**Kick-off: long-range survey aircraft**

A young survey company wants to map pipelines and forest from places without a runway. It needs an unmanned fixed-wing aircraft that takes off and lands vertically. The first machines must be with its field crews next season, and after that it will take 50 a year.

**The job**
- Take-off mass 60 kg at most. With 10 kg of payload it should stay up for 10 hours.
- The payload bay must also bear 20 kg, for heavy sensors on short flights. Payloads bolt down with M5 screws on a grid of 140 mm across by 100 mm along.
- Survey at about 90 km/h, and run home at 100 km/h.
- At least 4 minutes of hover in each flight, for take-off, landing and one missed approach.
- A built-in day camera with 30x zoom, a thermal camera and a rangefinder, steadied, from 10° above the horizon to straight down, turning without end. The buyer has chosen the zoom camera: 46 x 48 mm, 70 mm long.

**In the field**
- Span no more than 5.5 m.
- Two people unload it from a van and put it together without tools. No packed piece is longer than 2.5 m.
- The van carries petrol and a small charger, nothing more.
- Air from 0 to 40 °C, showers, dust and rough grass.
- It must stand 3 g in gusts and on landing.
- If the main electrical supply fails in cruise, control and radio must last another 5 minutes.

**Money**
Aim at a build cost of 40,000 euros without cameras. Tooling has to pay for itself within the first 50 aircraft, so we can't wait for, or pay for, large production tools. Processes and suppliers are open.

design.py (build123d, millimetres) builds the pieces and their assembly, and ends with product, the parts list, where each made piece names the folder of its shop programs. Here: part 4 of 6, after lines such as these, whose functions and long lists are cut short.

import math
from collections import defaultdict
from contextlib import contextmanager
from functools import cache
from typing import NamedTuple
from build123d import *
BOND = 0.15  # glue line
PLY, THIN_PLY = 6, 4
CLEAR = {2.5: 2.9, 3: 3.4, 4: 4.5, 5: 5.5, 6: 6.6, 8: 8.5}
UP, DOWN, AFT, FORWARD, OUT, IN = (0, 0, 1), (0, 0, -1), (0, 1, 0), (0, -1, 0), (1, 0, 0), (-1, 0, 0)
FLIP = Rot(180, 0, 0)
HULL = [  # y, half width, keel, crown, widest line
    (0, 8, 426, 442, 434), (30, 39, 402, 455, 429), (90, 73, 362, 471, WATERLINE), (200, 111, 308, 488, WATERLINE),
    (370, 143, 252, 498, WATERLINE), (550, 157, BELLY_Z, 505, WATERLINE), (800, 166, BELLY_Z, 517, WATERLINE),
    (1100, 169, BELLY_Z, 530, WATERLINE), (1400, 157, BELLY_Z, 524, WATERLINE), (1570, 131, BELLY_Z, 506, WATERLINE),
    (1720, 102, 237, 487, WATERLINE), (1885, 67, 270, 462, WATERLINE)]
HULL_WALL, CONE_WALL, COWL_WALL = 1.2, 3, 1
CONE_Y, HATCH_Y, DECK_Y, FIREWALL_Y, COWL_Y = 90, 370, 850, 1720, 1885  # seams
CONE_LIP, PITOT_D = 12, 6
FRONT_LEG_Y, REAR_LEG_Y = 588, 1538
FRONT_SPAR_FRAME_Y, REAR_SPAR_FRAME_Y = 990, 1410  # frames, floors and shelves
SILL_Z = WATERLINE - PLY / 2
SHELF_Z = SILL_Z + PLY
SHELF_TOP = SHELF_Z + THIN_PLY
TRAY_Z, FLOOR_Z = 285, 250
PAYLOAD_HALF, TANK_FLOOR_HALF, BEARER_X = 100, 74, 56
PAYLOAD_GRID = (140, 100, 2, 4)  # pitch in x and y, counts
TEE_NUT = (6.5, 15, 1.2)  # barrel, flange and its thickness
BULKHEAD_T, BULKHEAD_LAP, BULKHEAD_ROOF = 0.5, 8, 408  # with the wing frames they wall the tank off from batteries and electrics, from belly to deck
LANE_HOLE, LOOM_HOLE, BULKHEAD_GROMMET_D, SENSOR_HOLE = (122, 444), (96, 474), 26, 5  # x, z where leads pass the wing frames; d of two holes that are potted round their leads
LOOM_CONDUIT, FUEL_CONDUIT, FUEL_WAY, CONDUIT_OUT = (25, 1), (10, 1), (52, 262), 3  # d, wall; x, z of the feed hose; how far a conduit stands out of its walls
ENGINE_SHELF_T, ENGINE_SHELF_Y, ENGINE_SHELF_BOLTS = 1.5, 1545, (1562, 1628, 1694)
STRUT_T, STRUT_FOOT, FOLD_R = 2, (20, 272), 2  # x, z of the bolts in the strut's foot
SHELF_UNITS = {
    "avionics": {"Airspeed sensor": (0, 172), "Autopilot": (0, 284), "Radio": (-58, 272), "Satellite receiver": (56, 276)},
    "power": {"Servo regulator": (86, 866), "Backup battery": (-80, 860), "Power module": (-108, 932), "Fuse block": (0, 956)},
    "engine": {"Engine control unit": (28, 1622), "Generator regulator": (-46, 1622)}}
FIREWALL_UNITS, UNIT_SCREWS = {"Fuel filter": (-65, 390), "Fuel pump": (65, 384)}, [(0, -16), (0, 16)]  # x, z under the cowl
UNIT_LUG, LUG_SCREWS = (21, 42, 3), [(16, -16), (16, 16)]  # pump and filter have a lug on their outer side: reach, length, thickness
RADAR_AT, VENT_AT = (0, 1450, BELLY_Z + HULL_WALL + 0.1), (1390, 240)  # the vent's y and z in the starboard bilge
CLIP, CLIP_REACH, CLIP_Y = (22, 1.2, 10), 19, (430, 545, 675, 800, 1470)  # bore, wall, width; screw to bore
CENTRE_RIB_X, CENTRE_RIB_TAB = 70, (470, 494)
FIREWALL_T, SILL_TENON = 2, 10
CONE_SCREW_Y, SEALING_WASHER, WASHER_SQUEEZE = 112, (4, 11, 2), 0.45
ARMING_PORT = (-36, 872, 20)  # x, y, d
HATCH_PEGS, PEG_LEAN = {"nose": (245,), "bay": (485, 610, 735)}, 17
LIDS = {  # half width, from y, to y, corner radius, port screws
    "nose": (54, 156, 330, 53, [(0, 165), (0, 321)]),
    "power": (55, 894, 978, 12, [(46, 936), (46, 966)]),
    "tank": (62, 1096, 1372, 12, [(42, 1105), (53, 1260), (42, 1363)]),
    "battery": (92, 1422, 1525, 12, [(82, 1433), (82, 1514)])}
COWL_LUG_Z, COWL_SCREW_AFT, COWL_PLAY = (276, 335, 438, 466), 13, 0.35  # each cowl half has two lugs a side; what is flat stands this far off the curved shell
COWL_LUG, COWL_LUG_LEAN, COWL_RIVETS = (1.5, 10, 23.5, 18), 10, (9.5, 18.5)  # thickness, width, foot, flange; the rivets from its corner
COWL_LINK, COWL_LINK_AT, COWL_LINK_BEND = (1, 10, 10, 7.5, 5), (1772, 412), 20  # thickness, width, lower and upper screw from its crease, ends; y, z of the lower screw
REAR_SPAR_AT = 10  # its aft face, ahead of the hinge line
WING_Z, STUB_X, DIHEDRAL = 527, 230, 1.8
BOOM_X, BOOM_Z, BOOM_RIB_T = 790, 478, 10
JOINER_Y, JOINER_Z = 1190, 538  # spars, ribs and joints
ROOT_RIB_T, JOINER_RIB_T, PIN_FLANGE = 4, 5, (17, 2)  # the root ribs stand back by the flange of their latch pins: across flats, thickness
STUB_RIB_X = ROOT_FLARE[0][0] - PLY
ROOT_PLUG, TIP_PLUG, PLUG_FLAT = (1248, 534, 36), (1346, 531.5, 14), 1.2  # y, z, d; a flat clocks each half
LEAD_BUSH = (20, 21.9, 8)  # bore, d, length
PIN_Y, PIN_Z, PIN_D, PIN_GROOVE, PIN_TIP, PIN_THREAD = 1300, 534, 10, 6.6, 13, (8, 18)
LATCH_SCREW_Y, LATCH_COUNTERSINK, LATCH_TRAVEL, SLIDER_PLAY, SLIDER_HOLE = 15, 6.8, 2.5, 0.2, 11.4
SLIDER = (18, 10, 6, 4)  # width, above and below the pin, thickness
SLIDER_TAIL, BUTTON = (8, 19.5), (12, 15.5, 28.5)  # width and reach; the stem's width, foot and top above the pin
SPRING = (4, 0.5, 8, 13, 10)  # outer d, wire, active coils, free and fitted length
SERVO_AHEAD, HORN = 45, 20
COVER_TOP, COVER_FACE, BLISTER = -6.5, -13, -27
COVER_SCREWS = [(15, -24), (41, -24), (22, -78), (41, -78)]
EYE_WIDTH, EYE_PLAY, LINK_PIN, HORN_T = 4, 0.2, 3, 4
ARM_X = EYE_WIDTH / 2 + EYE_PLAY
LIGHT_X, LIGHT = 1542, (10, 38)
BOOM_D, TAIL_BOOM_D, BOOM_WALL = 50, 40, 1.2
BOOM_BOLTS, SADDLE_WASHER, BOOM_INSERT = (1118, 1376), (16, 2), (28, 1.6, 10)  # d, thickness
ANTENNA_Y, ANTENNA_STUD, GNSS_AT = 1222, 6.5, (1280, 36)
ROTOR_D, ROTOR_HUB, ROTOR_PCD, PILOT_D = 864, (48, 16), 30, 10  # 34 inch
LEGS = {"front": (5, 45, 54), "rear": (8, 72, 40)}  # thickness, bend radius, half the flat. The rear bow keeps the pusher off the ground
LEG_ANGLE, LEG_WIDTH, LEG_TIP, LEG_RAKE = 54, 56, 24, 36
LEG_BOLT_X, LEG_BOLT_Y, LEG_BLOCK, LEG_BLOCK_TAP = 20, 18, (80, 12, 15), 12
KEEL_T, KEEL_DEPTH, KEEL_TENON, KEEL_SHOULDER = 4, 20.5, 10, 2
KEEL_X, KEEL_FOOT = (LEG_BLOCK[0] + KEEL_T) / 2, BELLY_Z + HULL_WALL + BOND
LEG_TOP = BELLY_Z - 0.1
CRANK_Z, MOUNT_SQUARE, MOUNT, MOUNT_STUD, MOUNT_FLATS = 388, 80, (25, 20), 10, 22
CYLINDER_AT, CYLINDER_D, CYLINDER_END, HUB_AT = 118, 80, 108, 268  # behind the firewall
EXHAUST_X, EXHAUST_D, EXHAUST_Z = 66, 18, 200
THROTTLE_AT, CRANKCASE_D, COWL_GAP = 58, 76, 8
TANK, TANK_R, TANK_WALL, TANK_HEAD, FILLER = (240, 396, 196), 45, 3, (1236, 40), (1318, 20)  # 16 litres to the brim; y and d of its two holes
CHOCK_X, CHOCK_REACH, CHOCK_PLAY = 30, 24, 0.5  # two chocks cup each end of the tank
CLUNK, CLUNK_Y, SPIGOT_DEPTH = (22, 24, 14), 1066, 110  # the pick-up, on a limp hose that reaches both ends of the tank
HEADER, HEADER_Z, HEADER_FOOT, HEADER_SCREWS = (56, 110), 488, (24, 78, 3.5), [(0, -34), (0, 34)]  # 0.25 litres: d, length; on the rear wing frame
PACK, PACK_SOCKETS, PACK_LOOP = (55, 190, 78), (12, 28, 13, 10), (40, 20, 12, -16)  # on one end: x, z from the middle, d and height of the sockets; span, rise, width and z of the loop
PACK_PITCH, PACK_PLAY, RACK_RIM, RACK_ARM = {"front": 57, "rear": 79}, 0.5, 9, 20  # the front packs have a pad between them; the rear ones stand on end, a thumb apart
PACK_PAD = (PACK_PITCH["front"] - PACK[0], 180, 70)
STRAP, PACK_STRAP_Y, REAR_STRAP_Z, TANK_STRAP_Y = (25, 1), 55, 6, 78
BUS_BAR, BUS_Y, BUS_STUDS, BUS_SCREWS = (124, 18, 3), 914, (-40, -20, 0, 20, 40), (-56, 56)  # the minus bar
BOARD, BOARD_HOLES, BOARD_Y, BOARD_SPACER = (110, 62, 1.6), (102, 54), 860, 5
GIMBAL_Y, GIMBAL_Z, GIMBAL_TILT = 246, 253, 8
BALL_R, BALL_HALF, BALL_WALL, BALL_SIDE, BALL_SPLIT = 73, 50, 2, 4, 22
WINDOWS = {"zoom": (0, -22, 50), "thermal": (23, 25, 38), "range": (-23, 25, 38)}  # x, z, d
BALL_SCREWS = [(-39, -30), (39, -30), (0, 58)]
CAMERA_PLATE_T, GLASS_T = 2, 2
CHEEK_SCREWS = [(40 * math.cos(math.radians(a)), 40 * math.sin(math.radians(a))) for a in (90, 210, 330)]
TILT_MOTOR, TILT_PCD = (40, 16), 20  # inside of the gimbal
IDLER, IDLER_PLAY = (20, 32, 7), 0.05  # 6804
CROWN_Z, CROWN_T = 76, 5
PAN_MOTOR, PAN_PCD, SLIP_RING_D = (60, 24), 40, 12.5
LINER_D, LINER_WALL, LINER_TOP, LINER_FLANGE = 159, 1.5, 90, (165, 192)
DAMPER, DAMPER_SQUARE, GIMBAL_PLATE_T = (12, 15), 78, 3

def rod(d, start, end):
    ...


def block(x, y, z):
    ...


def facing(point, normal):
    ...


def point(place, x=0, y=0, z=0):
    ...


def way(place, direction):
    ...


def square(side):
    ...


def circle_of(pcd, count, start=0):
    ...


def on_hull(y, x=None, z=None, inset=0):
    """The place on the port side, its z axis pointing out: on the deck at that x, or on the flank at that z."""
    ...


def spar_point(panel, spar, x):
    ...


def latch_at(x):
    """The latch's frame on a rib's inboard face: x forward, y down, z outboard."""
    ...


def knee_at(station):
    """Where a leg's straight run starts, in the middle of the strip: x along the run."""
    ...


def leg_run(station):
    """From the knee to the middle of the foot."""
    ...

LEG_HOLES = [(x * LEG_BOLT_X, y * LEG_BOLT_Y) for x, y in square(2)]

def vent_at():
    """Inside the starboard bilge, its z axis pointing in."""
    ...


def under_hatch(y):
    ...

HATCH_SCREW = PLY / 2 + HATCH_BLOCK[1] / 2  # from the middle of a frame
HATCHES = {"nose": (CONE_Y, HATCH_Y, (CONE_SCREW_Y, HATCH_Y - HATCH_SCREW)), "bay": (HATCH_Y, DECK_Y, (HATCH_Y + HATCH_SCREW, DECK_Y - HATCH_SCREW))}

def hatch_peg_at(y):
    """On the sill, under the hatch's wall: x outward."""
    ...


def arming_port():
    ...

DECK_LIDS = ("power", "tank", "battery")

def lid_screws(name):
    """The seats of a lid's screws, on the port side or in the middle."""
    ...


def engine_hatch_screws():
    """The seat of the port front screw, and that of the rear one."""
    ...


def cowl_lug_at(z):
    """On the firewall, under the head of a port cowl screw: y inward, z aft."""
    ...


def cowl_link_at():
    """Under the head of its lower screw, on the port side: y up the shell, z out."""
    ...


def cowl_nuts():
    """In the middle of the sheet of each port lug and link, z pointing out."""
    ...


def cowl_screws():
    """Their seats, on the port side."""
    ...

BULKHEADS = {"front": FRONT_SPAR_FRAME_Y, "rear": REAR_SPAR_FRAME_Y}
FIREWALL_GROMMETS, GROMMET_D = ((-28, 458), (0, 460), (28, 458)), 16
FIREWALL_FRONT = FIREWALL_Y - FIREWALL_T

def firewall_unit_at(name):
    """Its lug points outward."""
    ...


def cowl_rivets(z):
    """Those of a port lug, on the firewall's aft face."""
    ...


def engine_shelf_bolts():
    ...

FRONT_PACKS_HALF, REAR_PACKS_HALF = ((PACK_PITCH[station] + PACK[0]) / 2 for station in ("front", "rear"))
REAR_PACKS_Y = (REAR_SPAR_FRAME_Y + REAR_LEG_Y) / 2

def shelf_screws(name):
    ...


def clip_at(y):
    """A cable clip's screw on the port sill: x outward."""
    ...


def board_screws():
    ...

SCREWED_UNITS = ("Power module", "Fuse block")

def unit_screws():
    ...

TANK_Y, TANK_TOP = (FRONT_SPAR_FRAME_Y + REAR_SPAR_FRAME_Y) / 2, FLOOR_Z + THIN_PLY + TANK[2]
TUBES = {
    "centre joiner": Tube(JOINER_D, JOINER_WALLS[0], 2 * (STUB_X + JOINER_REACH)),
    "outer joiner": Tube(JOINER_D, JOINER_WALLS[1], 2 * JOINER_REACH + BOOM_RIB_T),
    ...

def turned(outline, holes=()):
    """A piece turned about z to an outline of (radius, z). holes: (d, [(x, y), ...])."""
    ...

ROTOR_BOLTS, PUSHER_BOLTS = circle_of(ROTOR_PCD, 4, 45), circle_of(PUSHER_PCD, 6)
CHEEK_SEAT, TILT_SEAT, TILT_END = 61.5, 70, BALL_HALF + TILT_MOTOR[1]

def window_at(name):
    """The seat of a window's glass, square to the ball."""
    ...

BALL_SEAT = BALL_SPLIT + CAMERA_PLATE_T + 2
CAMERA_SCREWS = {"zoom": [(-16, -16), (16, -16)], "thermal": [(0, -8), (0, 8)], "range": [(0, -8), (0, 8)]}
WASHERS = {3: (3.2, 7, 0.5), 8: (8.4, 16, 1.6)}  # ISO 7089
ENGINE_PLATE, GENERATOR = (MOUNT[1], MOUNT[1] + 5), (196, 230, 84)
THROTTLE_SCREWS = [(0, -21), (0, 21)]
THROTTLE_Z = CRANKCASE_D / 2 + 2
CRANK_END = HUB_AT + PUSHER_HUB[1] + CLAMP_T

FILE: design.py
def make_engine():
    """About its crank's axis, y aft from the firewall."""
    r, silencer = CRANKCASE_D / 2, (26, -66)
    with BuildPart() as half:
        with BuildSketch(Plane.XY.shift_origin((0, CYLINDER_AT, 0))):
            Rectangle(CYLINDER_END - 4, 27, align=Align.MIN)
            with Locations([(x, 0) for x in range(50, CYLINDER_END - 3, 7)]):
                Rectangle(2.2, CYLINDER_D / 2, align=Align.MIN)
            Rectangle(CYLINDER_END + 14, 9, align=Align.MIN)  # spark plug cap
        revolve(axis=Axis((0, CYLINDER_AT, 0), (1, 0, 0)))
        add(rod(42, (silencer[0], 44, silencer[1]), (silencer[0], CYLINDER_AT + 18, silencer[1])))
        add(rod(20, (58, CYLINDER_AT, -20), (58, CYLINDER_AT, silencer[1])))  # the header stands clear of the driver for the mounts' screws
        add([rod(16, (silencer[0], CYLINDER_AT, silencer[1]), (EXHAUST_X, CYLINDER_AT, silencer[1])), rod(EXHAUST_D, (EXHAUST_X, CYLINDER_AT, silencer[1] + 12), (EXHAUST_X, CYLINDER_AT, EXHAUST_Z - CRANK_Z))])
        add(rod(EXHAUST_D - 2, (EXHAUST_X, CYLINDER_AT, silencer[1] - 10), (EXHAUST_X, CYLINDER_AT, EXHAUST_Z - CRANK_Z)), mode=Mode.SUBTRACT)
        mirror(about=Plane.YZ)
    with BuildPart() as part:
        with BuildSketch():
            Polygon((0, ENGINE_PLATE[0]), (r, ENGINE_PLATE[0]), (r, 160), (24, 184), (24, GENERATOR[0] + 2), (35, GENERATOR[0] + 2), (35, GENERATOR[1] - 6), (10.03, GENERATOR[1] - 6),
                    (10.03, 140), (30, 140), (30, 96), (0, 96), align=None)
        revolve(axis=Axis.Y)
        with BuildSketch(Plane.XZ.offset(-ENGINE_PLATE[1])):
            RectangleRounded(MOUNT_SQUARE + 24, MOUNT_SQUARE + 24, 12)
            with Locations(square(MOUNT_SQUARE)):
                Circle(CLEAR[6] / 2, mode=Mode.SUBTRACT)
        extrude(amount=ENGINE_PLATE[1] - ENGINE_PLATE[0])
        add(half.part)
        add([rod(60, (0, 96, 0), (0, 140, 0)), rod(20.06, (0, 139, 0), (0, 160, 0))], mode=Mode.SUBTRACT)
        add(block((-17, 17), (THROTTLE_AT - 27, THROTTLE_AT + 27), (r - 8, THROTTLE_Z)))
        with Locations((0, THROTTLE_AT, THROTTLE_Z)):
            Hole(11, 20)
            with Locations(THROTTLE_SCREWS):
                Hole(2, 9)
    return part.part


def make_crankshaft():
    """With the generator's bell and the propeller hub."""
    start, end, d = GENERATOR
    pilot = CRANK_END
    with BuildPart() as part:
        with BuildSketch():
            Polygon((0, 100), (28, 100), (28, 139.9), (10, 139.9), (10, end - 5.9), (14, end - 5.9), (14, end - 4), (d / 2 - 6, end - 4), (d / 2 - 6, start), (d / 2, start), (d / 2, end - 3), (d / 2 - 3, end),
                    (18, end), (18, HUB_AT - 16), (25, HUB_AT - 12), (25, HUB_AT), (PILOT_D / 2, HUB_AT), (PILOT_D / 2, pilot), (0, pilot), align=None)
        revolve(axis=Axis.Y)
        add([rod(5, (x, HUB_AT, z), (x, HUB_AT - 11, z)) for x, z in PUSHER_BOLTS], mode=Mode.SUBTRACT)
        add(rod(5, (0, pilot, 0), (0, pilot - 12, 0)), mode=Mode.SUBTRACT)
    return part.part


THROTTLE_SPINDLE = 16


def make_throttle_body():
    with BuildPart() as part:
        with BuildSketch():
            SlotOverall(54, 30, rotation=90)
        extrude(amount=4)
        add([rod(30, (0, 0, 0), (0, 0, 30)), block((12, 44), (-12, 12), (5, 27)), rod(9, (-24, 0, 8), (0, 0, 8))])
        Hole(11)
        add(rod(5.06, (-16, 0, THROTTLE_SPINDLE), (30, 0, THROTTLE_SPINDLE)), mode=Mode.SUBTRACT)
        with Locations(THROTTLE_SCREWS):
            Hole(CLEAR[4] / 2)
    return part.part


def make_throttle_butterfly():
    with BuildPart() as part:
        Cylinder(10.8, 1, rotation=(8, 0, 0))
        add(rod(5, (-15, 0, 0), (29, 0, 0)))
    return part.part


def rubber_mount(d, height, thread, stud=0):
    r, deep = thread / 2, 0.4 * height
    top = [(r, height), (r, height + stud), (0, height + stud)] if stud else [(r, height), (r, height - deep), (0, height - deep)]
    return turned([(0, deep), (r, deep), (r, 0), (d / 2, 0), (d / 2, 2), (0.42 * d, height / 2), (d / 2, height - 2), (d / 2, height), *top])


def make_engine_mount():
    """The plate under its stud is a hexagon, for a spanner."""
    mount = rubber_mount(*MOUNT, 6, MOUNT_STUD)
    with BuildPart() as part:
        add(mount)
        with BuildSketch(Plane.XY.offset(MOUNT[1])):
            Circle(MOUNT[0])
            RegularPolygon(MOUNT_FLATS / 2, 6, major_radius=False, mode=Mode.SUBTRACT)
        extrude(amount=-3, mode=Mode.SUBTRACT)
    return part.part


def make_gimbal_damper():
    return rubber_mount(*DAMPER, 3)


def torque_motor(size, pcd, screws, start, thread, bore, rotor):
    """Half of a flat gimbal motor. The rotor's face is z = 0, the stator's the motor's height."""
    r, height, shaft = size[0] / 2, size[1], bore / 2 + 2
    gap = 0.45 * height
    if rotor:
        outline = [(bore / 2, 0), (r, 0), (r, gap), (shaft, gap), (shaft, height - 3), (shaft + 1, height - 3), (shaft + 1, height - 1), (bore / 2, height - 1)]
    else:
        outline = [(shaft + 0.03, gap + 0.1), (r - 0.5, gap + 0.1), (r - 0.5, height), (shaft + 1.3, height), (shaft + 1.3, height - 3.1), (shaft + 0.03, height - 3.1)]
    with BuildPart() as part:
        with BuildSketch(Plane.XZ):
            Polygon(*outline, align=None)
        revolve(axis=Axis.Z)
        add([rod(thread, (x, y, 0 if rotor else height - 6), (x, y, 6 if rotor else height)) for x, y in circle_of(pcd, screws, start)], mode=Mode.SUBTRACT)
    return part.part


def make_pan_stator():
    return torque_motor(PAN_MOTOR, PAN_PCD, 4, 45, 3, SLIP_RING_D + 1.5, False)


def make_pan_rotor():
    return torque_motor(PAN_MOTOR, PAN_PCD, 4, 45, 3, SLIP_RING_D + 1.5, True)


def make_tilt_stator():
    return torque_motor(TILT_MOTOR, TILT_PCD, 3, 0, 2.5, 4, False)


def make_tilt_rotor():
    return torque_motor(TILT_MOTOR, TILT_PCD, 3, 0, 2.5, 4, True)


def make_slip_ring():
    r = SLIP_RING_D / 2
    return turned([(0, 2), (12, 2), (12, 0), (r, 0), (r, -22), (3.98, -22), (3.98, -17), (5, -17), (5, -12), (0, -12)])


def make_slip_ring_rotor():
    end = -GIMBAL_PLATE_T - PAN_MOTOR[1] - 3
    return turned([(0, -13), (4.8, -13), (4.8, -16.9), (3.95, -16.9), (3.95, end), (0, end)])


def ring(bore, outside, width):
    return turned([(bore / 2, 0), (outside / 2, 0), (outside / 2, width), (bore / 2, width)])


def make_bearing_inner_ring():
    return ring(IDLER[0], 23.8, IDLER[2])


def make_bearing_outer_ring():
    return ring(23.9, IDLER[1], IDLER[2])


def grommet(d, thickness):
    r, t = d / 2, thickness / 2
    return turned([(r, t), (r + 2.5, t), (r + 2.5, t + 2), (r - 2, t + 2), (r - 2, -t - 2), (r - 0.5, -t - 2), (r + 0.5, -t), (r, -t)])


def make_grommet():
    return grommet(GROMMET_D, FIREWALL_T)


def make_bulkhead_grommet():
    """Filled with sealant round its leads, which isn't drawn"""
    return grommet(BULKHEAD_GROMMET_D, PLY)


def make_cable_clip():
    """Its screw stands on z, and the loop lies towards -x."""
    bore, wall, width = CLIP
    with BuildPart() as part:
        with BuildSketch(Plane.XZ):
            with Locations((-CLIP_REACH, 0)):
                Rectangle(CLIP_REACH + width / 2, 2 * wall, align=Align.MIN)
            with Locations((-CLIP_REACH, bore / 2 + wall + 0.1)):
                Circle(bore / 2 + wall)
                Circle(bore / 2, mode=Mode.SUBTRACT)
        extrude(amount=width / 2, both=True)
        Hole(1.6)
    return part.part


def make_tee_nut():
    """Its prongs aren't drawn"""
    barrel, flange, t = TEE_NUT
    return turned([(2.5, -t), (flange / 2, -t), (flange / 2, 0), (barrel / 2, 0), (barrel / 2, THIN_PLY), (2.5, THIN_PLY)])


def make_saddle_washer():
    """Its flat face is z = 0; the hollow one fits a tube along y."""
    d, t = SADDLE_WASHER
    with BuildPart() as part:
        Cylinder(d / 2, 2 * t, align=(Align.CENTER, Align.CENTER, Align.MAX))
        add(rod(BOOM_D, (0, -d, -t - BOOM_D / 2), (0, d, -t - BOOM_D / 2)), mode=Mode.SUBTRACT)
        Hole(CLEAR[6] / 2)
    return part.part


def make_sealing_washer():
    return ring(*SEALING_WASHER)


def make_lead_bush():
    return ring(*LEAD_BUSH)


def make_board_spacer():
    return ring(3.2, 6, BOARD_SPACER)


def glass(d):
    with BuildPart() as part:
        Cylinder(d / 2, GLASS_T, align=(Align.CENTER, Align.CENTER, Align.MIN))
    return part.part


def make_zoom_window():
    return glass(WINDOWS["zoom"][2])


def make_small_window():
    return glass(WINDOWS["range"][2])


def make_thermal_window():
    return glass(WINDOWS["thermal"][2])


def camera(size, lens, length, screws):
    """Its back is z = 0; it looks along +z."""
    with BuildPart() as part:
        Box(*size, align=(Align.CENTER, Align.CENTER, Align.MIN))
        fillet(part.edges().filter_by(Axis.Z), 3)
        add(rod(lens, (0, 0, size[2]), (0, 0, length)))
        add([rod(lens - 5, (0, 0, length - 2), (0, 0, length)), *[rod(3, (x, y, 0), (x, y, 6)) for x, y in screws]], mode=Mode.SUBTRACT)
    return part.part


def make_zoom_camera():
    return camera((46, 48, 50), 42, 70, CAMERA_SCREWS["zoom"])


def make_thermal_camera():
    return camera((30, 30, 36), 26, 64, CAMERA_SCREWS["thermal"])


def make_rangefinder():
    return camera((30, 30, 52), 24, 64, CAMERA_SCREWS["range"])


def connector(d, nose=0):
    """Half of a blind-mate pair, flush with a panel's end at z = 0: the socket, or the plug with its nose. Its flat faces +y."""
    r, back = d / 2, -PLY - 14
    front = [(r - 2.6, 0), (r - 2.6, nose + 5), (r - 4, nose + 7), (0, nose + 7)] if nose else [(r - 2, 0), (r - 2.5, -1), (r - 2.5, -8), (0, -8)]
    with BuildPart() as part:
        with BuildSketch(Plane.XZ):
            Polygon((0, back), (r - 1, back), (r - 1, -PLY - 2), (r + 2.5, -PLY - 2), (r + 2.5, -PLY), (r, -PLY), (r, 0), *front, align=None)
        revolve(axis=Axis.Z)
        add(block((-r, r), (r - PLUG_FLAT, d), (-PLY, 1)), mode=Mode.SUBTRACT)
    return part.part


def make_root_socket():
    return connector(ROOT_PLUG[2])


def make_root_plug():
    return connector(ROOT_PLUG[2], STUB_X - STUB_RIB_X - PLY)


def make_tip_socket():
    return connector(TIP_PLUG[2])


def make_tip_plug():
    return connector(TIP_PLUG[2], BOOM_RIB_T)


UNITS = {"Autopilot": (44, 94, 25), "Radio": (50, 80, 18), "Satellite receiver": (46, 70, 16), "Airspeed sensor": (24, 30, 10), "Height radar": (60, 50, 18),
         "Servo regulator": (40, 60, 16), "Backup battery": (36, 72, 38), "Power module": (56, 64, 24), "Fuse block": (96, 48, 28), "Engine control unit": (66, 100, 22),
         "Generator regulator": (60, 40, 18), "Gimbal controller": (40, 30, 8), "Fuel pump": (22, 70, 22), "Fuel filter": (20, 50, 20)}


def unit(name):
    """A boxed unit, standing on z = 0, with its sockets in its ends."""
    width, length, height = UNITS[name]
    with BuildPart() as part:
        Box(width, length, height, align=(Align.CENTER, Align.CENTER, Align.MIN))
        if name in FIREWALL_UNITS:
            fillet(part.edges().filter_by(Axis.Y).group_by(Axis.Z)[-1], width / 2 - 0.5)
            add(rod(5, (0, -length / 2 - 10, height / 2), (0, length / 2 + 10, height / 2)))
            Box(*UNIT_LUG, align=(Align.MIN, Align.CENTER, Align.MIN))
            with Locations(LUG_SCREWS):
                Hole(CLEAR[3] / 2)
        else:
            fillet(part.edges().filter_by(Axis.Z), 3)
            with Locations((0, 0, height / 2)), GridLocations(width / 3.5, length, 3, 2):
                Box(width / 5, 6, height / 3, mode=Mode.SUBTRACT)
        if name in SCREWED_UNITS:
            add([rod(3, (x, y, 0), (x, y, 6)) for x, y in UNIT_SCREWS], mode=Mode.SUBTRACT)
    return part.part


def make_lift_pack():
    """On one end it has a keyed 8 mm socket for each pole, the balance socket and a loop to lift it by."""
    (x, z, d, height), (span, rise, width, loop_z), end, middle = PACK_SOCKETS, PACK_LOOP, PACK[1] / 2, PACK[2] / 2
    with BuildPart() as part:
        Box(*PACK, align=(Align.CENTER, Align.CENTER, Align.MIN))
        fillet(part.edges().filter_by(Axis.Y), 4)
        add([rod(d, (side * x, end, middle + z), (side * x, end + height, middle + z)) for side in (1, -1)])
        with Locations((0, end, middle - z)):
            Box(22, height, 7)
        with BuildSketch(Plane.XY.offset(middle + loop_z)):
            with Locations((0, end)):
                RectangleRounded(span, 2 * rise, 12)
                RectangleRounded(span - 3, 2 * rise - 3, 10.5, mode=Mode.SUBTRACT)
        extrude(amount=width / 2, both=True)
    return part.part


def make_pack_pad():
    with BuildPart() as part:
        Box(*PACK_PAD)
    return part.part


def strap(width, height, r):
    with BuildPart() as part:
        with BuildSketch(Plane.XZ):
            RectangleRounded(width + 2 * STRAP[1], height + 2 * STRAP[1], r + STRAP[1])
            RectangleRounded(width, height, r, mode=Mode.SUBTRACT)
        extrude(amount=STRAP[0] / 2, both=True)
    return part.part


def make_battery_strap():
    return strap(2 * FRONT_PACKS_HALF, PACK[2] + THIN_PLY, 1.5)


def make_rear_battery_strap():
    return strap(2 * REAR_PACKS_HALF, PACK[1] + THIN_PLY, 0.1)


def make_tank_strap():
    return strap(TANK[0], TANK[2] + THIN_PLY, TANK_R)


TANK_NIPPLES, HEAD_TUBES = {"feed": (30, 0, 6.5), "vent": (-30, 0, 6.5)}, 9  # the clunk's spigot and the level probe stand this far off the middle


def make_tank_head():
    r = TANK_HEAD[1] / 2
    with BuildPart() as part:
        add([rod(2 * r, (0, 0, -8), (0, 0, 0)), rod(2 * r + 10, (0, 0, 0), (0, 0, 3))])
        add([rod(6, (HEAD_TUBES, 0, 10 - TANK[2]), (HEAD_TUBES, 0, 0)), rod(5, (-HEAD_TUBES, 0, -SPIGOT_DEPTH), (-HEAD_TUBES, 0, 0))])
        add([rod(22, (0, 0, 0), (0, 0, 11)), *(rod(5, (0, 0, end[2]), end) for end in TANK_NIPPLES.values())])
    return part.part


CLUNK_NIPPLE = (0, CLUNK[1] / 2 + 8, CLUNK[2] / 2)


def make_clunk():
    """It slides to where the fuel lies, and its felt passes fuel but no air while any of it is wet."""
    with BuildPart() as part:
        Box(*CLUNK, align=(Align.CENTER, Align.CENTER, Align.MIN))
        fillet(part.edges().filter_by(Axis.Z), 6)
        add(rod(5, (0, 0, CLUNK[2] / 2), CLUNK_NIPPLE))
    return part.part


HEADER_NIPPLES = {"inlet": ((40, 0, 54), (40, 0, 68)), "outlet": ((42, -20, 24), (52, -34, 20))}


def make_header_tank():
    """Its foot lies on z = 0, y is up. It draws from near its bottom, so that air which comes in stays at its top, under the bleed screw."""
    (d, length), axis = HEADER, HEADER[0] / 2 + 2
    with BuildPart() as part:
        add(rod(d, (-length / 2, 0, axis), (length / 2, 0, axis)))
        fillet(part.edges().filter_by(GeomType.CIRCLE), 6)
        add([rod(8, (0, 0, axis), (0, d / 2 + 5, axis)), *(rod(5, *ends) for ends in HEADER_NIPPLES.values())])
        with BuildSketch():
            RectangleRounded(*HEADER_FOOT[:2], 4)
            with Locations(HEADER_SCREWS):
                Circle(CLEAR[3] / 2, mode=Mode.SUBTRACT)
        extrude(amount=HEADER_FOOT[2])
    return part.part


def round_fitting(d, top):
    """A flanged body for a hole of that size."""
    r = d / 2
    return turned([(0, top), (r - 2, top), (r - 1, 2.5), (r + 3, 2), (r + 3, 0), (r, 0), (r, -22), (0, -22)])


def make_arming_plug():
    return round_fitting(ARMING_PORT[2] - 0.2, 10)


def make_filler_valve():
    return round_fitting(FILLER[1], 24)


VENT_FITTING, VENT_STAND_OFF = 12, 16  # above and below the belly


def make_vent_fitting():
    r = CLEAR[6] / 2 - 0.1
    return turned([(1.5, VENT_FITTING), (2.5, VENT_FITTING), (2.5, 2), (6, 2), (6, 0), (r, 0), (r, -2), (2, -4), (2, -VENT_STAND_OFF), (1.5, -VENT_STAND_OFF)])


PITOT_BACK = 50


def make_pitot_probe():
    """Its collar sits on the tip of the nose."""
    r = PITOT_D / 2
    return turned([(0.8, 96), (1.6, 96), (r, 88), (r, PITOT_BACK + 12), (5, PITOT_BACK + 5), (7, PITOT_BACK), (r, PITOT_BACK), (r, 0), (0.8, 0)])


def make_rod_antenna():
    r = ANTENNA_STUD / 2 - 0.05
    return turned([(0, 86), (3.5, 86), (4.5, 83), (5.5, 20), (7, 0), (r, 0), (r, -7), (0, -7)])


def make_satellite_antenna():
    return turned([(0, 42), (7, 42), (10, 38), (10, 8), (4.5, 5), (4.5, 0), (3, 0), (3, -8), (0, -8)])


def make_position_light():
    with BuildPart() as part:
        Cylinder(LIGHT[0] / 2, LIGHT[1])
        fillet(part.edges().filter_by(GeomType.CIRCLE), 2.5)
    return part.part


# ======================================================================== Layout: where each copy stands, what holds it, and when it goes in

ALONG_X = Location(Plane.YZ)  # z outboard, x aft, y up
LEAD_OUT = 5


class Layout:
    """Collects copies, bodies, joins, joints and the order of assembly. Places and ways are given for the port side; with side = -1 they are mirrored."""

    def __init__(self):
        self.at, self.bodies, self.side = defaultdict(list), defaultdict(list, airframe=[]), 1
        self.order, self.joins, self.joints, self.loops, self.drives, self.springs, self.stops, self.cables, self.screws = [], [], [], [], [], [], [], [], {}

    def sides(self):
        for self.side in (1, -1):
            yield "Port" if self.side > 0 else "Starboard"
        self.side = 1

    def xyz(self, v):
        v = Vector(v)
        return [round(c, 4) + 0.0 for c in (self.side * v.X, v.Y, v.Z)]

    def copy(self, name, place, own="x", mid=0, body=None, **joins):
        """own, mid: the piece's plane of symmetry, about which it is turned over for the other side. joins: kind = the copies that it is joined to."""
        if self.side < 0:
            place = place * Pos(*(2 * mid * (axis == own) for axis in "xyz"))
            x, z = (Vector(self.xyz(way(place, d) * 1e6)) * (-1 if own == axis else 1) for axis, d in (("x", OUT), ("z", UP)))
            place = Location(Plane(self.xyz(place.position), x, z))
        self.at[name].append(place)
        copy = f"{name}-{len(self.at[name])}"
        if body:
            self.bodies[body].append(copy)
        self.joins += [[copy, other, kind] for kind, others in joins.items() for other in others]
        return copy

    def step(self, copies, source=None, travel=0, **more):
        self.order.append({"put": list(copies), **({"from": self.xyz(Vector(source).normalized()), "travel": travel} if source else {}), **more})

    def put(self, name, place, source=None, travel=0, **more):
        copy = self.copy(name, place, **more)
        self.step([copy], source, travel)
        return copy

    def fasten(self, standard_name, places, travel=0, body=None, **joins):
        """Screws, nuts or washers, each of which comes down its own z axis."""
        kind, size = standard_name.split()
        name = f"{FASTENERS[kind]} {size}"
        self.screws[name] = standard_name
        copies = [self.copy(name, place, body=body, **joins) for place in places]
        travel = travel or float((size + "x10").split("x")[1]) + 4
        together = all((way(place, UP) - way(places[0], UP)).length < 1e-6 for place in places)
        for group, place in [(copies, places[0])] if together else [([c], p) for c, p in zip(copies, places)]:
            self.step(group, way(place, UP), travel)
        return copies

    @contextmanager
    def group(self, name, source=None, travel=0, **more):
        """What is built aside first, and then put in as one."""
        outer, self.order = self.order, []
        yield
        outer.append({"group": name, "steps": self.order})
        self.order = outer
        self.step(["@" + name], source, travel, **more)

    def joint(self, name, at, axis, on="airframe", kind="hinge", **more):
        self.joints.append({"name": name, "type": kind, "on": on, "moves": name, "at": self.xyz(at), "axis": self.xyz(axis), **more})

    def drive(self, joint, by, rated, peak, speed):
        self.drives.append({"joint": joint, "by": by, "rated": rated, "peak": peak, "speed": speed})

    def cable(self, d, colour, *points):
        """points: (x, y, z), or (body, (x, y, z)) on what moves. One that lies close to an end only gives the way in which the lead leaves."""
        points = [(p[0], Vector(p[1])) if isinstance(p, tuple) and isinstance(p[0], str) else ("airframe", Vector(p)) for p in points]
        first, last = points[1][1] - points[0][1], points[-1][1] - points[-2][1]
        points = [p for k, p in enumerate(points) if not any(k == near and 0 < k < len(points) - 1 and out.length < LEAD_OUT for near, out in ((1, first), (len(points) - 2, last)))]
        ways = [first, *(b - a for (_, a), (_, b) in zip(points, points[2:])), last]
        self.cables.append({"d": d, "finish": f"{colour} rubber", "through": [[body, self.xyz(p), self.xyz(w.normalized())] for (body, p), w in zip(points, ways)]})

    def pair(self, d, *points, across=(2, 1, 3)):
        """Two cores side by side, d across in all: the supply and its return. across: the side on which the supply starts."""
        points = [p if isinstance(p, tuple) and isinstance(p[0], str) else ("airframe", p) for p in points]
        spots, across, cores = [Vector(p) for _, p in points], Vector(across), ([], [])
        for (body, _), spot, a, b in zip(points, spots, spots[:1] + spots, spots[1:] + spots[-1:]):
            along = (b - a).normalized()
            across = (across - along * across.dot(along)).normalized()
            for core, side in zip(cores, (1, -1)):
                core.append((body, spot + across * side * d / 4))
        for core, colour in zip(cores, ("red", "black")):
            self.cable(d / 2, colour, *core)


# Machine screws without a lock nut go in with thread-locker. Inserts are set hot; their knurl isn't drawn
FASTENERS = {"ISO4762": "Cap screw", "ISO7380": "Button screw", "ISO10642": "Countersunk screw", "TAPPING": "Tapping screw", "ISO10511": "Lock nut", "ISO7089": "Washer", "INSERT": "Insert",
             "STUD": "Stud", "ISO2338": "Dowel", "CLINCH": "Clinch nut", "RIVET": "Rivet"}


def fit_latch(L, name, rib, x):
    """Housing, slider and spring on the inboard face of a rib, at x. Gives the slider."""
    at = latch_at(x)
    with L.group(name, IN, 30):
        housing = L.put("Latch housing", at, glue=[rib])
        slider = L.put("Latch slider", at * Pos(0, 0, -SLIDER[3] - 0.1), OUT, 10, body=name)
        spring = L.put("Latch spring", at * Pos(0, SLIDER[2], -SLIDER[3] / 2 - 0.1) * Rot(-90, 0, 0), OUT, 10)
    L.fasten("ISO10642 M3x16", [at * Pos(y, 0, PLY) for y in (-LATCH_SCREW_Y, LATCH_SCREW_Y)])
    L.joint(name, at.position, DOWN, kind="slide", range=[0, LATCH_TRAVEL])
    L.stops += [{"joint": name, "at": end, "between": [slider, housing]} for end in (0, LATCH_TRAVEL)]
    ends = [L.xyz(point(at, 0, SLIDER[2] + rise, -SLIDER[3] / 2 - 0.1)) for rise in (0, SPRING[4])]
    L.springs.append({"copy": spring, "from": [name, ends[0]], "to": ["airframe", ends[1]]})
    return slider


def fit_button(L, name, slider, x):
    return L.put("Latch button", Pos(x - SLIDER[3] / 2 - 0.1, PIN_Y, PIN_Z + BUTTON[1]) * Rot(0, 0, 90), UP, 25, body=name, glue=[slider])


def fit_pin(L, name, x):
    """A latch pin in a root rib whose inboard face is at x."""
    at = facing((x, PIN_Y, PIN_Z), IN)
    L.put(name, at, IN, 30)
    L.fasten("ISO7089 M8", [at * Pos(0, 0, -ROOT_RIB_T) * FLIP], 25)
    L.fasten("ISO10511 M8", [at * Pos(0, 0, -ROOT_RIB_T - WASHERS[8][2]) * FLIP], 25)


def on_rib(x, plug, direction):
    return Location(Plane((x, *plug[:2]), Vector(UP).cross(Vector(direction)), direction))


def rear_spar_at(hinge):
    return hinge * Location(Plane.XZ.offset(REAR_SPAR_AT))


def along_spar(frame, panel, spar, start):
    a, b = (point(frame, *spar_point(panel, spar, x)) for x in (start, start + 100))
    return facing(a, b - a), (b - a).normalized()


def fit_surface(L, name, piece, hinge, middle, along, droop, throw):
    """A control surface with its horn, put between its brackets."""
    at = hinge * Rot(-droop, 0, 0)
    with L.group(name, way(hinge, AFT), 80):
        surface = L.put(piece, at * Pos(middle, 0, 0) * ALONG_X, own="z", body=name)
        horn = L.put("Horn", at * Pos(along + ARM_X + HORN_T / 2, 0, 0) * ALONG_X, way(at, DOWN), 20, own="z", body=name, glue=[surface])
        L.fasten("INSERT M2.5x4", [facing(point(at, along + ARM_X, 0, -HORN), way(at, IN))], body=name, press=[horn])
    L.joint(name, point(hinge, along), way(hinge, OUT), range=[-throw, throw])


def fit_servo(L, name, hand, bay, droop, throw):
    """The servo in its bay, linked 1:1 to the surface of that name, under its cover."""
    horn, arm = bay * Rot(-droop, 0, 0), bay * Pos(0, -SERVO_AHEAD, 0) * Rot(-droop, 0, 0)
    down, across = way(bay, DOWN), way(bay, OUT)
    with L.group(name + " drive", down, 45):
        unit = [L.copy("Servo", bay, own="z"), L.copy("Servo arm", arm, own="y", body=name + " servo")]
        L.step(unit)
        L.put("Pushrod", bay * Pos(point(Rot(-droop, 0, 0), 0, 0, -HORN)), -across, 15, body=name + " rod")
        L.put("Link pin", facing(point(arm, ARM_X, 0, -HORN), -across), -across, 12, body=name + " servo")
    L.put("Link pin", facing(point(horn, ARM_X, 0, -HORN), -across), -across, 12, body=name)
    L.put(f"{hand} servo cover", bay, down, 30)
    L.fasten("TAPPING 2.2x13", [bay * Pos(x, y, COVER_FACE) * FLIP for x, y in COVER_SCREWS])
    L.joint(name + " servo", arm.position, across, range=[-throw, throw])
    L.joint(name + " rod", point(arm, 0, 0, -HORN), across, on=name + " servo")
    L.loops.append({"between": [name + " rod", name], "at": L.xyz(point(horn, 0, 0, -HORN)), "axis": L.xyz(across)})
    L.drive(name + " servo", unit, 2, 3, 400)


def fit_hinges(L, piece, hinge, places, spar):
    return [L.put(piece, hinge * Pos(along, 0, 0) * ALONG_X, way(hinge, AFT), 25, own="z", glue=[spar]) for along in places]


def fit_wire(L, name, hinge, start, bracket, source):
    L.put(name, hinge * Pos(start, 0, 0) * ALONG_X, way(hinge, source), TUBES[name.lower()].length + 20, glue=[bracket])


PACKS_AT = {"front": Pos(0, (HATCH_Y + FRONT_LEG_Y) / 2, TRAY_Z + THIN_PLY), "rear": Pos(0, REAR_PACKS_Y + PACK[2] / 2, TRAY_Z + THIN_PLY + PACK[1] / 2) * Rot(90, 0, 0)}
PACK_STRAPS = {"front": ("Battery strap", [Pos(0, side * PACK_STRAP_Y, (PACK[2] - THIN_PLY) / 2) for side in (-1, 1)]),
               "rear": ("Rear battery strap", [Pos(0, -THIN_PLY / 2, PACK[2] / 2 + REAR_STRAP_Z) * Rot(-90, 0, 0)])}
HEADER_AT = Pos(0, REAR_SPAR_FRAME_Y - PLY / 2, HEADER_Z) * Rot(90, 0, 0)
CLUNK_AT = Pos(0, CLUNK_Y, TANK_TOP - TANK[2] + TANK_WALL)


def fit_packs(L, station, tray, path):
    """Two packs in series, strapped to their tray."""
    at, (strap, places), packs = PACKS_AT[station], PACK_STRAPS[station], []
    for side in (-1, 1):
        packs.append(L.copy("Lift pack", at * Pos(side * PACK_PITCH[station] / 2, 0, 0), rests=[tray]))
        L.step(packs[-1:], path=[path])
        if station == "front" and side < 0:
            L.put("Pack pad", at * Pos(0, 0, PACK[2] / 2), (1, 0, 0), 10, glue=packs[:1])
    L.step([L.copy(strap, at * place, tie=[*packs, tray]) for place in places], in_place="wound")


def fit_keels(L, station, joined):
    return [L.put(f"{station.capitalize()} keel", Pos(x - KEEL_T / 2, 0, 0) * ALONG_X, AFT, 20, glue=joined) for x in (KEEL_X, -KEEL_X)]


def fit_leg_frame(L, station, y, tray, keels, belly):
    """It drops over the keels and slides on to the tray's tabs. Then the leg's blocks are screwed between the keels."""
    frame = L.copy(f"{station.capitalize()} leg frame", frame_at(y), glue=[tray, *keels])
    L.step([frame], path=[[0, PLY + 2, 0], [0, 0, 200]])
    for at in (Pos(0, y + side * LEG_BOLT_Y, KEEL_FOOT) for side in (-1, 1)):
        L.put("Leg block", at, DOWN, 20, glue=[belly])
        L.fasten("ISO4762 M5x12", [at * facing((side * (KEEL_X + KEEL_T / 2), 0, LEG_BLOCK[2] / 2), (side, 0, 0)) for side in (1, -1)])
    return frame


def fit_bearers(L, name, joined):
    return [L.put(name, Pos(x - PLY / 2, 0, 0) * ALONG_X, DOWN, 20, glue=joined) for x in (BEARER_X, -BEARER_X)]


def fit_thumb_screw(L, at):
    at = at * Pos(0, 0, -WASHER_SQUEEZE)
    L.put("Sealing washer", at, way(at, UP), 15)
    L.put("Thumb screw", at * Pos(0, 0, SEALING_WASHER[2]), way(at, UP), 15)


def lid_seats(L, name):
    """The seats of a lid's screws, side by side."""
    for _ in L.sides():
        yield from lid_screws(name) if name != "nose" or L.side > 0 else []


def fit_ledge(L, name, shell):
    ledge = L.put(f"{name.capitalize()} ledge", Pos(), glue=[shell])
    for seat in lid_seats(L, name):
        L.fasten("INSERT M4x8", [seat * Pos(0, 0, -HULL_WALL - 2 * BOND)], press=[ledge])
    return ledge


def fit_lid(L, name):
    L.put(f"{name.capitalize()} lid", Pos(), UP, 30)
    for seat in lid_seats(L, name):
        fit_thumb_screw(L, seat)


def fit_clips(L, places):
    for _ in L.sides():
        for y in places:
            L.put("Cable clip", clip_at(y), UP, 5, own="y")
        L.fasten("TAPPING 2.9x9.5", [clip_at(y) * Pos(0, 0, 2 * CLIP[1]) for y in places])


def fit_bolts(L, places, grip):
    """M3 screws through plywood and sheet, with the washer on the wood. places: on the wood's face."""
    L.fasten("ISO7089 M3", places)
    L.fasten("ISO4762 M3x16", [at * Pos(0, 0, WASHERS[3][2]) for at in places])
    L.fasten("ISO10511 M3", [at * Pos(0, 0, -grip) * FLIP for at in places])


def frame_at(y, t=PLY):
    return Location(Plane.XZ.offset(-y - t / 2))


def fit_wing_frame(L, station, joined):
    """With its bulkhead, and the loom's grommets or the header tank."""
    y, tank_side = BULKHEADS[station], Vector(AFT if station == "front" else FORWARD)
    with L.group(station + " wing frame", AFT, 20):
        frame = L.put(f"{station.capitalize()} wing frame", frame_at(y), glue=joined)
        L.put(f"{station.capitalize()} bulkhead", frame_at(y + tank_side.Y * (PLY + BULKHEAD_T) / 2, BULKHEAD_T), tank_side, 10, glue=[frame])
        if station == "front":
            L.step([L.copy("Bulkhead grommet", facing((side * LOOM_HOLE[0], y, LOOM_HOLE[1]), FORWARD)) for side in (1, -1)], FORWARD, 15)
        else:
            L.put("Header tank", HEADER_AT, FORWARD, 10)
            L.fasten("TAPPING 2.9x9.5", [HEADER_AT * Pos(x, z, HEADER_FOOT[2]) for x, z in HEADER_SCREWS])
    return frame


def fit_cowl_bracket(L, name, at, nuts, t, source):
    """A lug or a link, with its clinch nuts."""
    with L.group(f"{name.lower()} {len(L.at[name]) + 1}", source, 15):
        bracket = L.put(name, at)
        L.fasten("CLINCH M3", [nut * Pos(0, 0, -t / 2) * FLIP for nut in nuts], 4, press=[bracket])

def fit_firewall(L, sills, leg_frame, keels):
    """The mounts' studs clamp it to the engine shelf and the strut, which carry the engine into the skeleton. Whatever is serviced is undone from the cowl's side."""
    mount_nuts = lambda row, t: [facing((x, FIREWALL_FRONT - t, CRANK_Z + z), FORWARD) for x, z in square(MOUNT_SQUARE) if row * z > 0]
    with L.group("engine shelf", DOWN, 20):
        shelf = L.put("Engine shelf", Pos(), glue=sills)
        L.fasten("CLINCH M6", mount_nuts(1, ENGINE_SHELF_T), press=[shelf])
    fit_bolts(L, [Pos(side * x, y, SHELF_Z) for side in (1, -1) for x, y in engine_shelf_bolts()], PLY + ENGINE_SHELF_T)
    with L.group("engine strut", AFT, 20):
        strut = L.put("Engine strut", Pos(), glue=[leg_frame])
        L.fasten("CLINCH M6", mount_nuts(-1, STRUT_T), press=[strut])
    fit_bolts(L, [facing((side * STRUT_FOOT[0], REAR_LEG_Y - PLY / 2, STRUT_FOOT[1]), FORWARD) for side in (1, -1)], PLY + STRUT_T)
    with L.group("firewall", AFT, 20):
        firewall = L.put("Firewall", frame_at(FIREWALL_Y - FIREWALL_T / 2, FIREWALL_T), glue=[*sills, *keels])
        L.fasten("CLINCH M3", [firewall_unit_at(name) * Pos(x, y, -FIREWALL_T) * FLIP for name in FIREWALL_UNITS for x, y in LUG_SCREWS], press=[firewall])
        for _ in L.sides():
            for z, nut in zip(COWL_LUG_Z, cowl_nuts()):
                fit_cowl_bracket(L, "Cowl lug", cowl_lug_at(z), [nut], COWL_LUG[0], AFT)
                L.fasten(f"RIVET 3x{FIREWALL_T + COWL_LUG[0]:g}", [at * Pos(0, 0, COWL_LUG[0]) for at in cowl_rivets(z)])
        L.step([L.copy("Grommet", facing((x, FIREWALL_Y - FIREWALL_T / 2, z), AFT)) for x, z in FIREWALL_GROMMETS], AFT, 10)
    L.step([L.copy("Engine mount", facing((x, FIREWALL_Y + MOUNT[1], CRANK_Z + z), FORWARD)) for x, z in square(MOUNT_SQUARE)], AFT, 20)
    for name, (x, y) in SHELF_UNITS["engine"].items():
        L.put(name, Pos(x, y, SILL_Z), UP, 30, glue=[shelf])
    return firewall


def fit_shelf(L, name, *path):
    top = SHELF_TOP
    with L.group(name + " shelf", path=[*path, [0, 0, 120]]):
        deck = L.put(f"{name.capitalize()} shelf", Pos(0, 0, SHELF_Z))
        for piece, (x, y) in SHELF_UNITS[name].items():  # what isn't screwed is stuck on with damping foam tape, which isn't drawn
            L.put(piece, Pos(x, y, top), UP, 10, glue=[deck] * (piece not in SCREWED_UNITS))
        if name == "power":
            L.fasten("ISO4762 M3x8", [Pos(x, y, SHELF_Z) * FLIP for x, y in unit_screws()])
            with L.group("minus bar", UP, 10):
                bar = L.put("Bus bar", Pos(0, BUS_Y, top))
                L.fasten("STUD M5x16", [Pos(x, BUS_Y, top) for x in BUS_STUDS], press=[bar])
            L.fasten("ISO4762 M3x12", [Pos(x, BUS_Y, top + BUS_BAR[2]) for x in BUS_SCREWS])
            L.fasten("ISO10511 M3", [Pos(x, BUS_Y, SHELF_Z) * FLIP for x in BUS_SCREWS])
            L.step([L.copy("Board spacer", Pos(x, y, top)) for x, y in board_screws()], UP, 10)
            L.put("Supply board", Pos(0, BOARD_Y, top + BOARD_SPACER), UP, 10)
            L.fasten("ISO4762 M3x16", [Pos(x, y, top + BOARD_SPACER + BOARD[2]) for x, y in board_screws()])
            L.fasten("ISO10511 M3", [Pos(x, y, SHELF_Z) * FLIP for x, y in board_screws()])
    L.fasten("TAPPING 2.9x13", [Pos(x, y, top) for x, y in shelf_screws(name)])


def fit_hatch(L, name):
    with L.group(name + " hatch", UP, 110):
        shell = L.put(f"{name.capitalize()} hatch", Pos())
        L.put(f"{name.capitalize()} seal", Pos(), DOWN, 110, glue=[shell])
        for _ in L.sides():
            for y in HATCH_PEGS[name]:
                L.put("Hatch peg", hatch_peg_at(y), IN, 20, own="y", glue=[shell])
        if name in LIDS:
            with L.group(name + " ledge", DOWN, 100):
                fit_ledge(L, name, shell)
            fit_lid(L, name)
    for y in HATCHES[name][2]:
        fit_thumb_screw(L, on_hull(y, x=0))


def build_fuselage(L):
    belly = L.put("Belly", Pos())
    chin = L.put("Chin", Pos(), FORWARD, 20, glue=[belly])
    L.put("Gimbal liner", Pos(), UP, 200, glue=[chin])
    L.put("Height radar", Pos(RADAR_AT), UP, 200, glue=[belly])
    L.put("Vent fitting", vent_at(), way(vent_at(), UP), 30, glue=[belly])
    with L.group("skeleton", UP, 400):
        frames = [L.put("Nose frame", frame_at(HATCH_Y))]
        tray = L.put("Battery tray", Pos(0, 0, TRAY_Z), AFT, 20, glue=frames)
        frames.append(fit_leg_frame(L, "front", FRONT_LEG_Y, tray, fit_keels(L, "front", frames), belly))
        shelf = L.put("Payload shelf", Pos(0, 0, FLOOR_Z), AFT, 20, glue=frames[-1:])
        L.step([L.copy("Tee nut", Pos(0, (FRONT_LEG_Y + FRONT_SPAR_FRAME_Y) / 2, FLOOR_Z) * at, press=[shelf]) for at in GridLocations(*PAYLOAD_GRID)], DOWN, 10)
        bearers = fit_bearers(L, "Payload bearer", [shelf, frames[-1], belly])
        frames.append(fit_wing_frame(L, "front", [shelf, *bearers]))
        with L.group("tank", AFT, 20):
            floor = L.put("Tank floor", Pos(0, 0, FLOOR_Z), glue=frames[-1:])
            bearers = fit_bearers(L, "Tank bearer", [floor, frames[-1], belly])
            tank = L.put("Tank", Pos(0, TANK_Y, TANK_TOP - TANK[2] / 2), UP, 20)
            chocks = [[L.put("Tank chock", Pos(0, TANK_Y) * Rot(0, 0, turn) * Pos(x - PLY / 2, FRONT_SPAR_FRAME_Y + PLY / 2 - TANK_Y) * ALONG_X, source, CHOCK_REACH, glue=[floor])
                       for x in (CHOCK_X, -CHOCK_X)] for turn, source in ((0, FORWARD), (180, AFT))]
            L.joins += [[chock, frames[-1], "glue"] for chock in chocks[0]]
            L.step([L.copy("Clunk", CLUNK_AT, rests=[tank])], path=[[0, TANK_HEAD[0] - CLUNK_Y - 3, 0], [0, 0, TANK[2] + 10]])
            L.put("Tank head", Pos(0, TANK_HEAD[0], TANK_TOP), UP, TANK[2], press=[tank])  # their own screws swell their rubber against the holes; drawn at the holes' sizes
            L.put("Filler valve", Pos(0, FILLER[0], TANK_TOP), UP, 30, press=[tank])
            L.step([L.copy("Tank strap", Pos(0, TANK_Y + y, FLOOR_Z + (TANK[2] + THIN_PLY) / 2), tie=[tank], glue=[floor]) for y in (-TANK_STRAP_Y, TANK_STRAP_Y)], in_place="wound")
        ribs = [L.put("Centre rib", Pos(x - PLY / 2, 0, 0) * ALONG_X, AFT, 20, glue=frames[-1:]) for x in (CENTRE_RIB_X, -CENTRE_RIB_X)]
        frames.append(fit_wing_frame(L, "rear", [floor, *ribs, *bearers, *chocks[1]]))
        for x in (LANE_HOLE[0], -LANE_HOLE[0]):
            L.put("Loom conduit", facing((x, FRONT_SPAR_FRAME_Y - PLY / 2 - CONDUIT_OUT, LANE_HOLE[1]), AFT), AFT, TUBES["loom conduit"].length + 10, glue=frames[-2:])
        keels = fit_keels(L, "rear", frames[-1:])
        rear_tray = L.put("Rear battery tray", Pos(0, 0, TRAY_Z), AFT, 20, glue=frames[-1:])
        rear_leg_frame = fit_leg_frame(L, "rear", REAR_LEG_Y, rear_tray, keels, belly)
        L.put("Pack seat", Pos(0, 0, TRAY_Z + THIN_PLY), UP, 20, glue=[rear_tray])
        joiner = L.put("Centre joiner", Pos(-TUBES["centre joiner"].length / 2, JOINER_Y, JOINER_Z) * ALONG_X, OUT, 600, glue=ribs)
        sills = [L.put("Sill", Pos(0, 0, SILL_Z), OUT, 40, own="z", mid=PLY / 2, glue=frames) for _ in L.sides()]
        L.joins += [[rear_leg_frame, sill, "glue"] for sill in sills]
        frames.append(rear_leg_frame)
        fit_clips(L, [y for y in CLIP_Y if y > DECK_Y])
        L.put("Pack rack", Pos(0, 0, SILL_Z - THIN_PLY), DOWN, 20, glue=sills)
        hoop = L.put("Hatch hoop", frame_at(DECK_Y), UP, 20, glue=sills)
        firewall = fit_firewall(L, sills, rear_leg_frame, keels)
        L.put("Fuel conduit", facing((FUEL_WAY[0], REAR_SPAR_FRAME_Y - PLY / 2 - CONDUIT_OUT, FUEL_WAY[1]), AFT), AFT, TUBES["fuel conduit"].length + 10, glue=[*frames[3:], firewall])
        for y, frame in ((HATCH_Y - HATCH_SCREW, frames[0]), (HATCH_Y + HATCH_SCREW, frames[0]), (DECK_Y - HATCH_SCREW, hoop)):
            seat = L.put("Hatch block", Pos(0, y, under_hatch(y).position.Z), UP, 20, glue=[frame])
            L.fasten("INSERT M4x8", [under_hatch(y)], press=[seat])
        under = engine_hatch_screws()[1] * Pos(0, 0, -HULL_WALL - 2 * BOND)
        seat = L.put("Rear hatch block", Pos(under.position), UP, 20, glue=[firewall])
        L.fasten("INSERT M4x8", [under], press=[seat])
    L.joins += [[belly, piece, "glue"] for piece in (*frames[1:], *sills, firewall)] + [[chin, frames[0], "glue"]]

    for station, y, rake, bow, shoe, screw in (("front", FRONT_LEG_Y, -1, "Leg", "Foot", "M6x16"), ("rear", REAR_LEG_Y, 1, "Rear leg", "Rear foot", "M6x20")):
        at = Pos(0, y, LEG_TOP) * Rot(0, 0, 90 + 90 * rake)
        leg = L.put(bow, at, DOWN, 30)
        L.fasten(f"ISO7380 {screw}", [at * Pos(*hole, -LEGS[station][0]) * FLIP for hole in LEG_HOLES])
        foot = Pos(0, y, LEG_TOP) * knee_at(station) * Pos(leg_run(station), rake * LEG_RAKE, 0) * Rot(0, -90, 0)
        for _ in L.sides():
            L.put(shoe, foot, way(foot, DOWN), 30, glue=[leg])

    sliders, joined = {}, []
    for side, hand in ((1, "Port"), (-1, "Starboard")):
        L.side, latch = side, f"{hand.lower()} root latch"
        with L.group(f"{hand} deck", OUT, 500):
            deck = L.put(f"{hand} deck", Pos(), glue=[belly, sills[side < 0], hoop, frames[2], frames[3], *joined])
            with L.group(f"{hand} hatch lug", way(engine_hatch_screws()[0], DOWN), 20):
                lug = L.put(f"{hand} hatch lug", Pos(), glue=[deck])
                L.fasten("INSERT M4x8", [engine_hatch_screws()[0] * Pos(0, 0, -HULL_WALL - 2 * BOND)], press=[lug])
            with L.group(f"{hand} stub rib", IN, 240):
                rib = L.put(f"{hand} stub rib", Pos(STUB_RIB_X, 0, WING_Z) * ALONG_X, glue=[deck, joiner])
                sliders[hand] = fit_latch(L, latch, rib, STUB_RIB_X)
                L.put("Root socket", on_rib(STUB_RIB_X + PLY, ROOT_PLUG, OUT), IN, 30, glue=[rib])
            joined = [deck]
            for name in DECK_LIDS if side > 0 else ():
                with L.group(name + " ledge", DOWN, 30):
                    joined.append(fit_ledge(L, name, deck))
    L.put("Arming plug", arming_port() * Pos(0, 0, 0.1), way(arming_port(), UP), 30, glue=[deck])
    L.side = 1

    fit_shelf(L, "power", [0, -170, 0])
    L.fasten("ISO10511 M5", [Pos(x, BUS_Y, SHELF_TOP + BUS_BAR[2]) for x in BUS_STUDS], 20)  # over the lugs, through the power lid's opening
    fit_clips(L, [y for y in CLIP_Y if y < DECK_Y])
    fit_packs(L, "rear", rear_tray, [0, 0, 300])
    for name in DECK_LIDS:
        fit_lid(L, name)
    build_gimbal(L)
    with L.group("nose", UP, 150):
        cone = L.put("Nose cone", Pos(), glue=[chin])
        L.fasten("INSERT M4x8", [under_hatch(CONE_SCREW_Y)], press=[cone])
        L.put("Pitot probe", facing((0, PITOT_BACK, HULL[0][4]), FORWARD), FORWARD, 60, glue=[cone])
    fit_shelf(L, "avionics")
    fit_packs(L, "front", tray, [0, 40, 250])
    for name in HATCHES:
        fit_hatch(L, name)
    return sliders


def build_gimbal(L):
    centre = Pos(0, GIMBAL_Y, GIMBAL_Z)
    ball = centre * Rot(GIMBAL_TILT, 0, 0)
    right, left = Location(Plane((0, 0, 0), (0, 0, 1), (1, 0, 0))), Location(Plane((0, 0, 0), (0, 0, 1), (-1, 0, 0)))
    dampers = [centre * Pos(x, y, LINER_TOP) for x, y in square(DAMPER_SQUARE)]
    L.step([L.copy("Gimbal damper", at) for at in dampers], UP, 30)
    L.fasten("ISO7380 M3x8", [at * Pos(0, 0, -3) * FLIP for at in dampers])
    with L.group("gimbal", DOWN, 200):
        yoke = L.put("Yoke", centre, body="pan")
        motor = centre * Pos(0, 0, CROWN_Z + CROWN_T)
        pan = [L.copy("Pan stator", motor), L.copy("Pan rotor", motor, body="pan")]
        L.step(pan, UP, 20)
        L.fasten("ISO7380 M3x10", [centre * Pos(x, y, CROWN_Z) * FLIP for x, y in circle_of(PAN_PCD, 4, 45)], body="pan")
        with L.group("camera ball", DOWN, 150):
            front = L.put("Ball front", ball, body="tilt")
            tilt = [L.copy("Tilt stator", centre * right * Pos(0, 0, BALL_HALF), body="pan"), L.copy("Tilt rotor", ball * right * Pos(0, 0, BALL_HALF), body="tilt")]
            L.step(tilt, OUT, 20)
            L.fasten("ISO4762 M2.5x8", [ball * right * Pos(x, y, BALL_HALF - BALL_SIDE) * FLIP for x, y in circle_of(TILT_PCD, 3)], body="tilt")
            seat = centre * left * Pos(0, 0, BALL_HALF - IDLER[2])
            bearing = [L.copy("Bearing inner ring", seat, body="pan"), L.copy("Bearing outer ring", seat, body="tilt", glue=[front])]
            L.step(bearing, IN, 20)
            for name, piece in (("zoom", "Zoom window"), ("thermal", "Thermal window"), ("range", "Small window")):
                at = ball * window_at(name)
                L.put(piece, at, way(at, UP), 15, body="tilt", glue=[front])
            plate = ball * Location(Plane.XZ.offset(-BALL_SPLIT - CAMERA_PLATE_T))
            with L.group("cameras", way(ball, AFT), 80):
                carrier = L.put("Camera plate", plate, body="tilt")
                for name, piece in (("zoom", "Zoom camera"), ("thermal", "Thermal camera"), ("range", "Rangefinder")):
                    at = plate * Pos(*WINDOWS[name][:2], 0)
                    L.put(piece, at * Pos(0, 0, CAMERA_PLATE_T), way(at, UP), 10, body="tilt")
                    L.fasten("ISO7380 M3x6", [at * Pos(x, y, 0) * FLIP for x, y in CAMERA_SCREWS[name]], body="tilt")
                L.put("Gimbal controller", plate * Pos(0, -10, 0) * FLIP, way(plate, DOWN), 10, body="tilt", glue=[carrier])
            L.put("Ball back", ball, way(ball, AFT), 30, body="tilt")
            L.fasten("TAPPING 2.9x13", [ball * facing((x, BALL_SEAT, z), AFT) for x, z in BALL_SCREWS], 50, body="tilt")
        for piece, at in (("Motor cheek", centre * right), ("Axle cheek", centre * left)):
            L.put(piece, at, way(at, UP), 30, body="pan")
            L.fasten("TAPPING 2.2x9.5", [at * Pos(z, y, CHEEK_SEAT) for y, z in CHEEK_SCREWS], body="pan")
        L.fasten("ISO4762 M2.5x8", [centre * right * Pos(x, y, TILT_SEAT) for x, y in circle_of(TILT_PCD, 3)], body="pan")
    deck = centre * Pos(0, 0, LINER_TOP + DAMPER[1] + GIMBAL_PLATE_T)
    plate = L.put("Gimbal plate", deck * Pos(0, 0, -GIMBAL_PLATE_T), UP, 30)
    L.fasten("ISO7380 M3x8", [deck * Pos(x, y, 0) for x, y in square(DAMPER_SQUARE) + circle_of(PAN_PCD, 4, 45)])
    L.step([L.copy("Slip ring", deck, glue=[plate]), L.copy("Slip ring rotor", deck, body="pan", glue=[yoke])], UP, 40)
    L.joint("pan", centre.position, UP)
    L.joint("tilt", centre.position, OUT, on="pan", range=[-20 - GIMBAL_TILT, 100 - GIMBAL_TILT])
    L.drive("pan", pan, 0.25, 0.5, 100)
    L.drive("tilt", tilt, 0.1, 0.2, 100)


def build_engine(L):
    at = Pos(0, FIREWALL_Y, CRANK_Z)
    for name in FIREWALL_UNITS:
        L.put(name, firewall_unit_at(name), AFT, 20)
        L.fasten("ISO4762 M3x8", [firewall_unit_at(name) * Pos(x, y, UNIT_LUG[2]) for x, y in LUG_SCREWS])
    engine = [L.copy("Engine", at), L.copy("Crankshaft", at, body="pusher")]
    L.step(engine, AFT, 60)
    L.fasten("ISO4762 M6x12", [at * facing((x, ENGINE_PLATE[1], z), AFT) for x, z in square(MOUNT_SQUARE)])
    intake = at * Pos(0, THROTTLE_AT, THROTTLE_Z)
    throttle = [L.copy("Throttle body", intake), L.copy("Throttle butterfly", intake * Pos(0, 0, THROTTLE_SPINDLE), body="throttle")]
    L.step(throttle, UP, 20)
    L.fasten("ISO4762 M4x12", [intake * Pos(x, y, 4) for x, y in THROTTLE_SCREWS])
    *front, lower, upper = cowl_screws()
    with L.group("lower cowl", DOWN, 200):
        L.put("Lower cowl", Pos())
        for _ in L.sides():
            fit_cowl_bracket(L, "Cowl link", cowl_link_at(), cowl_nuts()[-2:], COWL_LINK[0], IN)
            L.fasten("ISO7380 M3x6", [lower])
    L.put("Upper cowl", Pos(), UP, 120)
    for _ in L.sides():
        L.fasten("ISO7380 M3x6", [*front, upper])
    L.put("Engine hatch", Pos(), UP, 110)
    front, rear = engine_hatch_screws()
    for _ in L.sides():
        fit_thumb_screw(L, front)
    fit_thumb_screw(L, rear)
    L.joint("pusher", at.position, FORWARD)
    L.joint("throttle", point(intake, 0, 0, THROTTLE_SPINDLE), OUT, range=[0, 80])
    L.drive("pusher", engine, 8, 10, 42000)
    L.drive("throttle", throttle, 0.5, 0.8, 400)
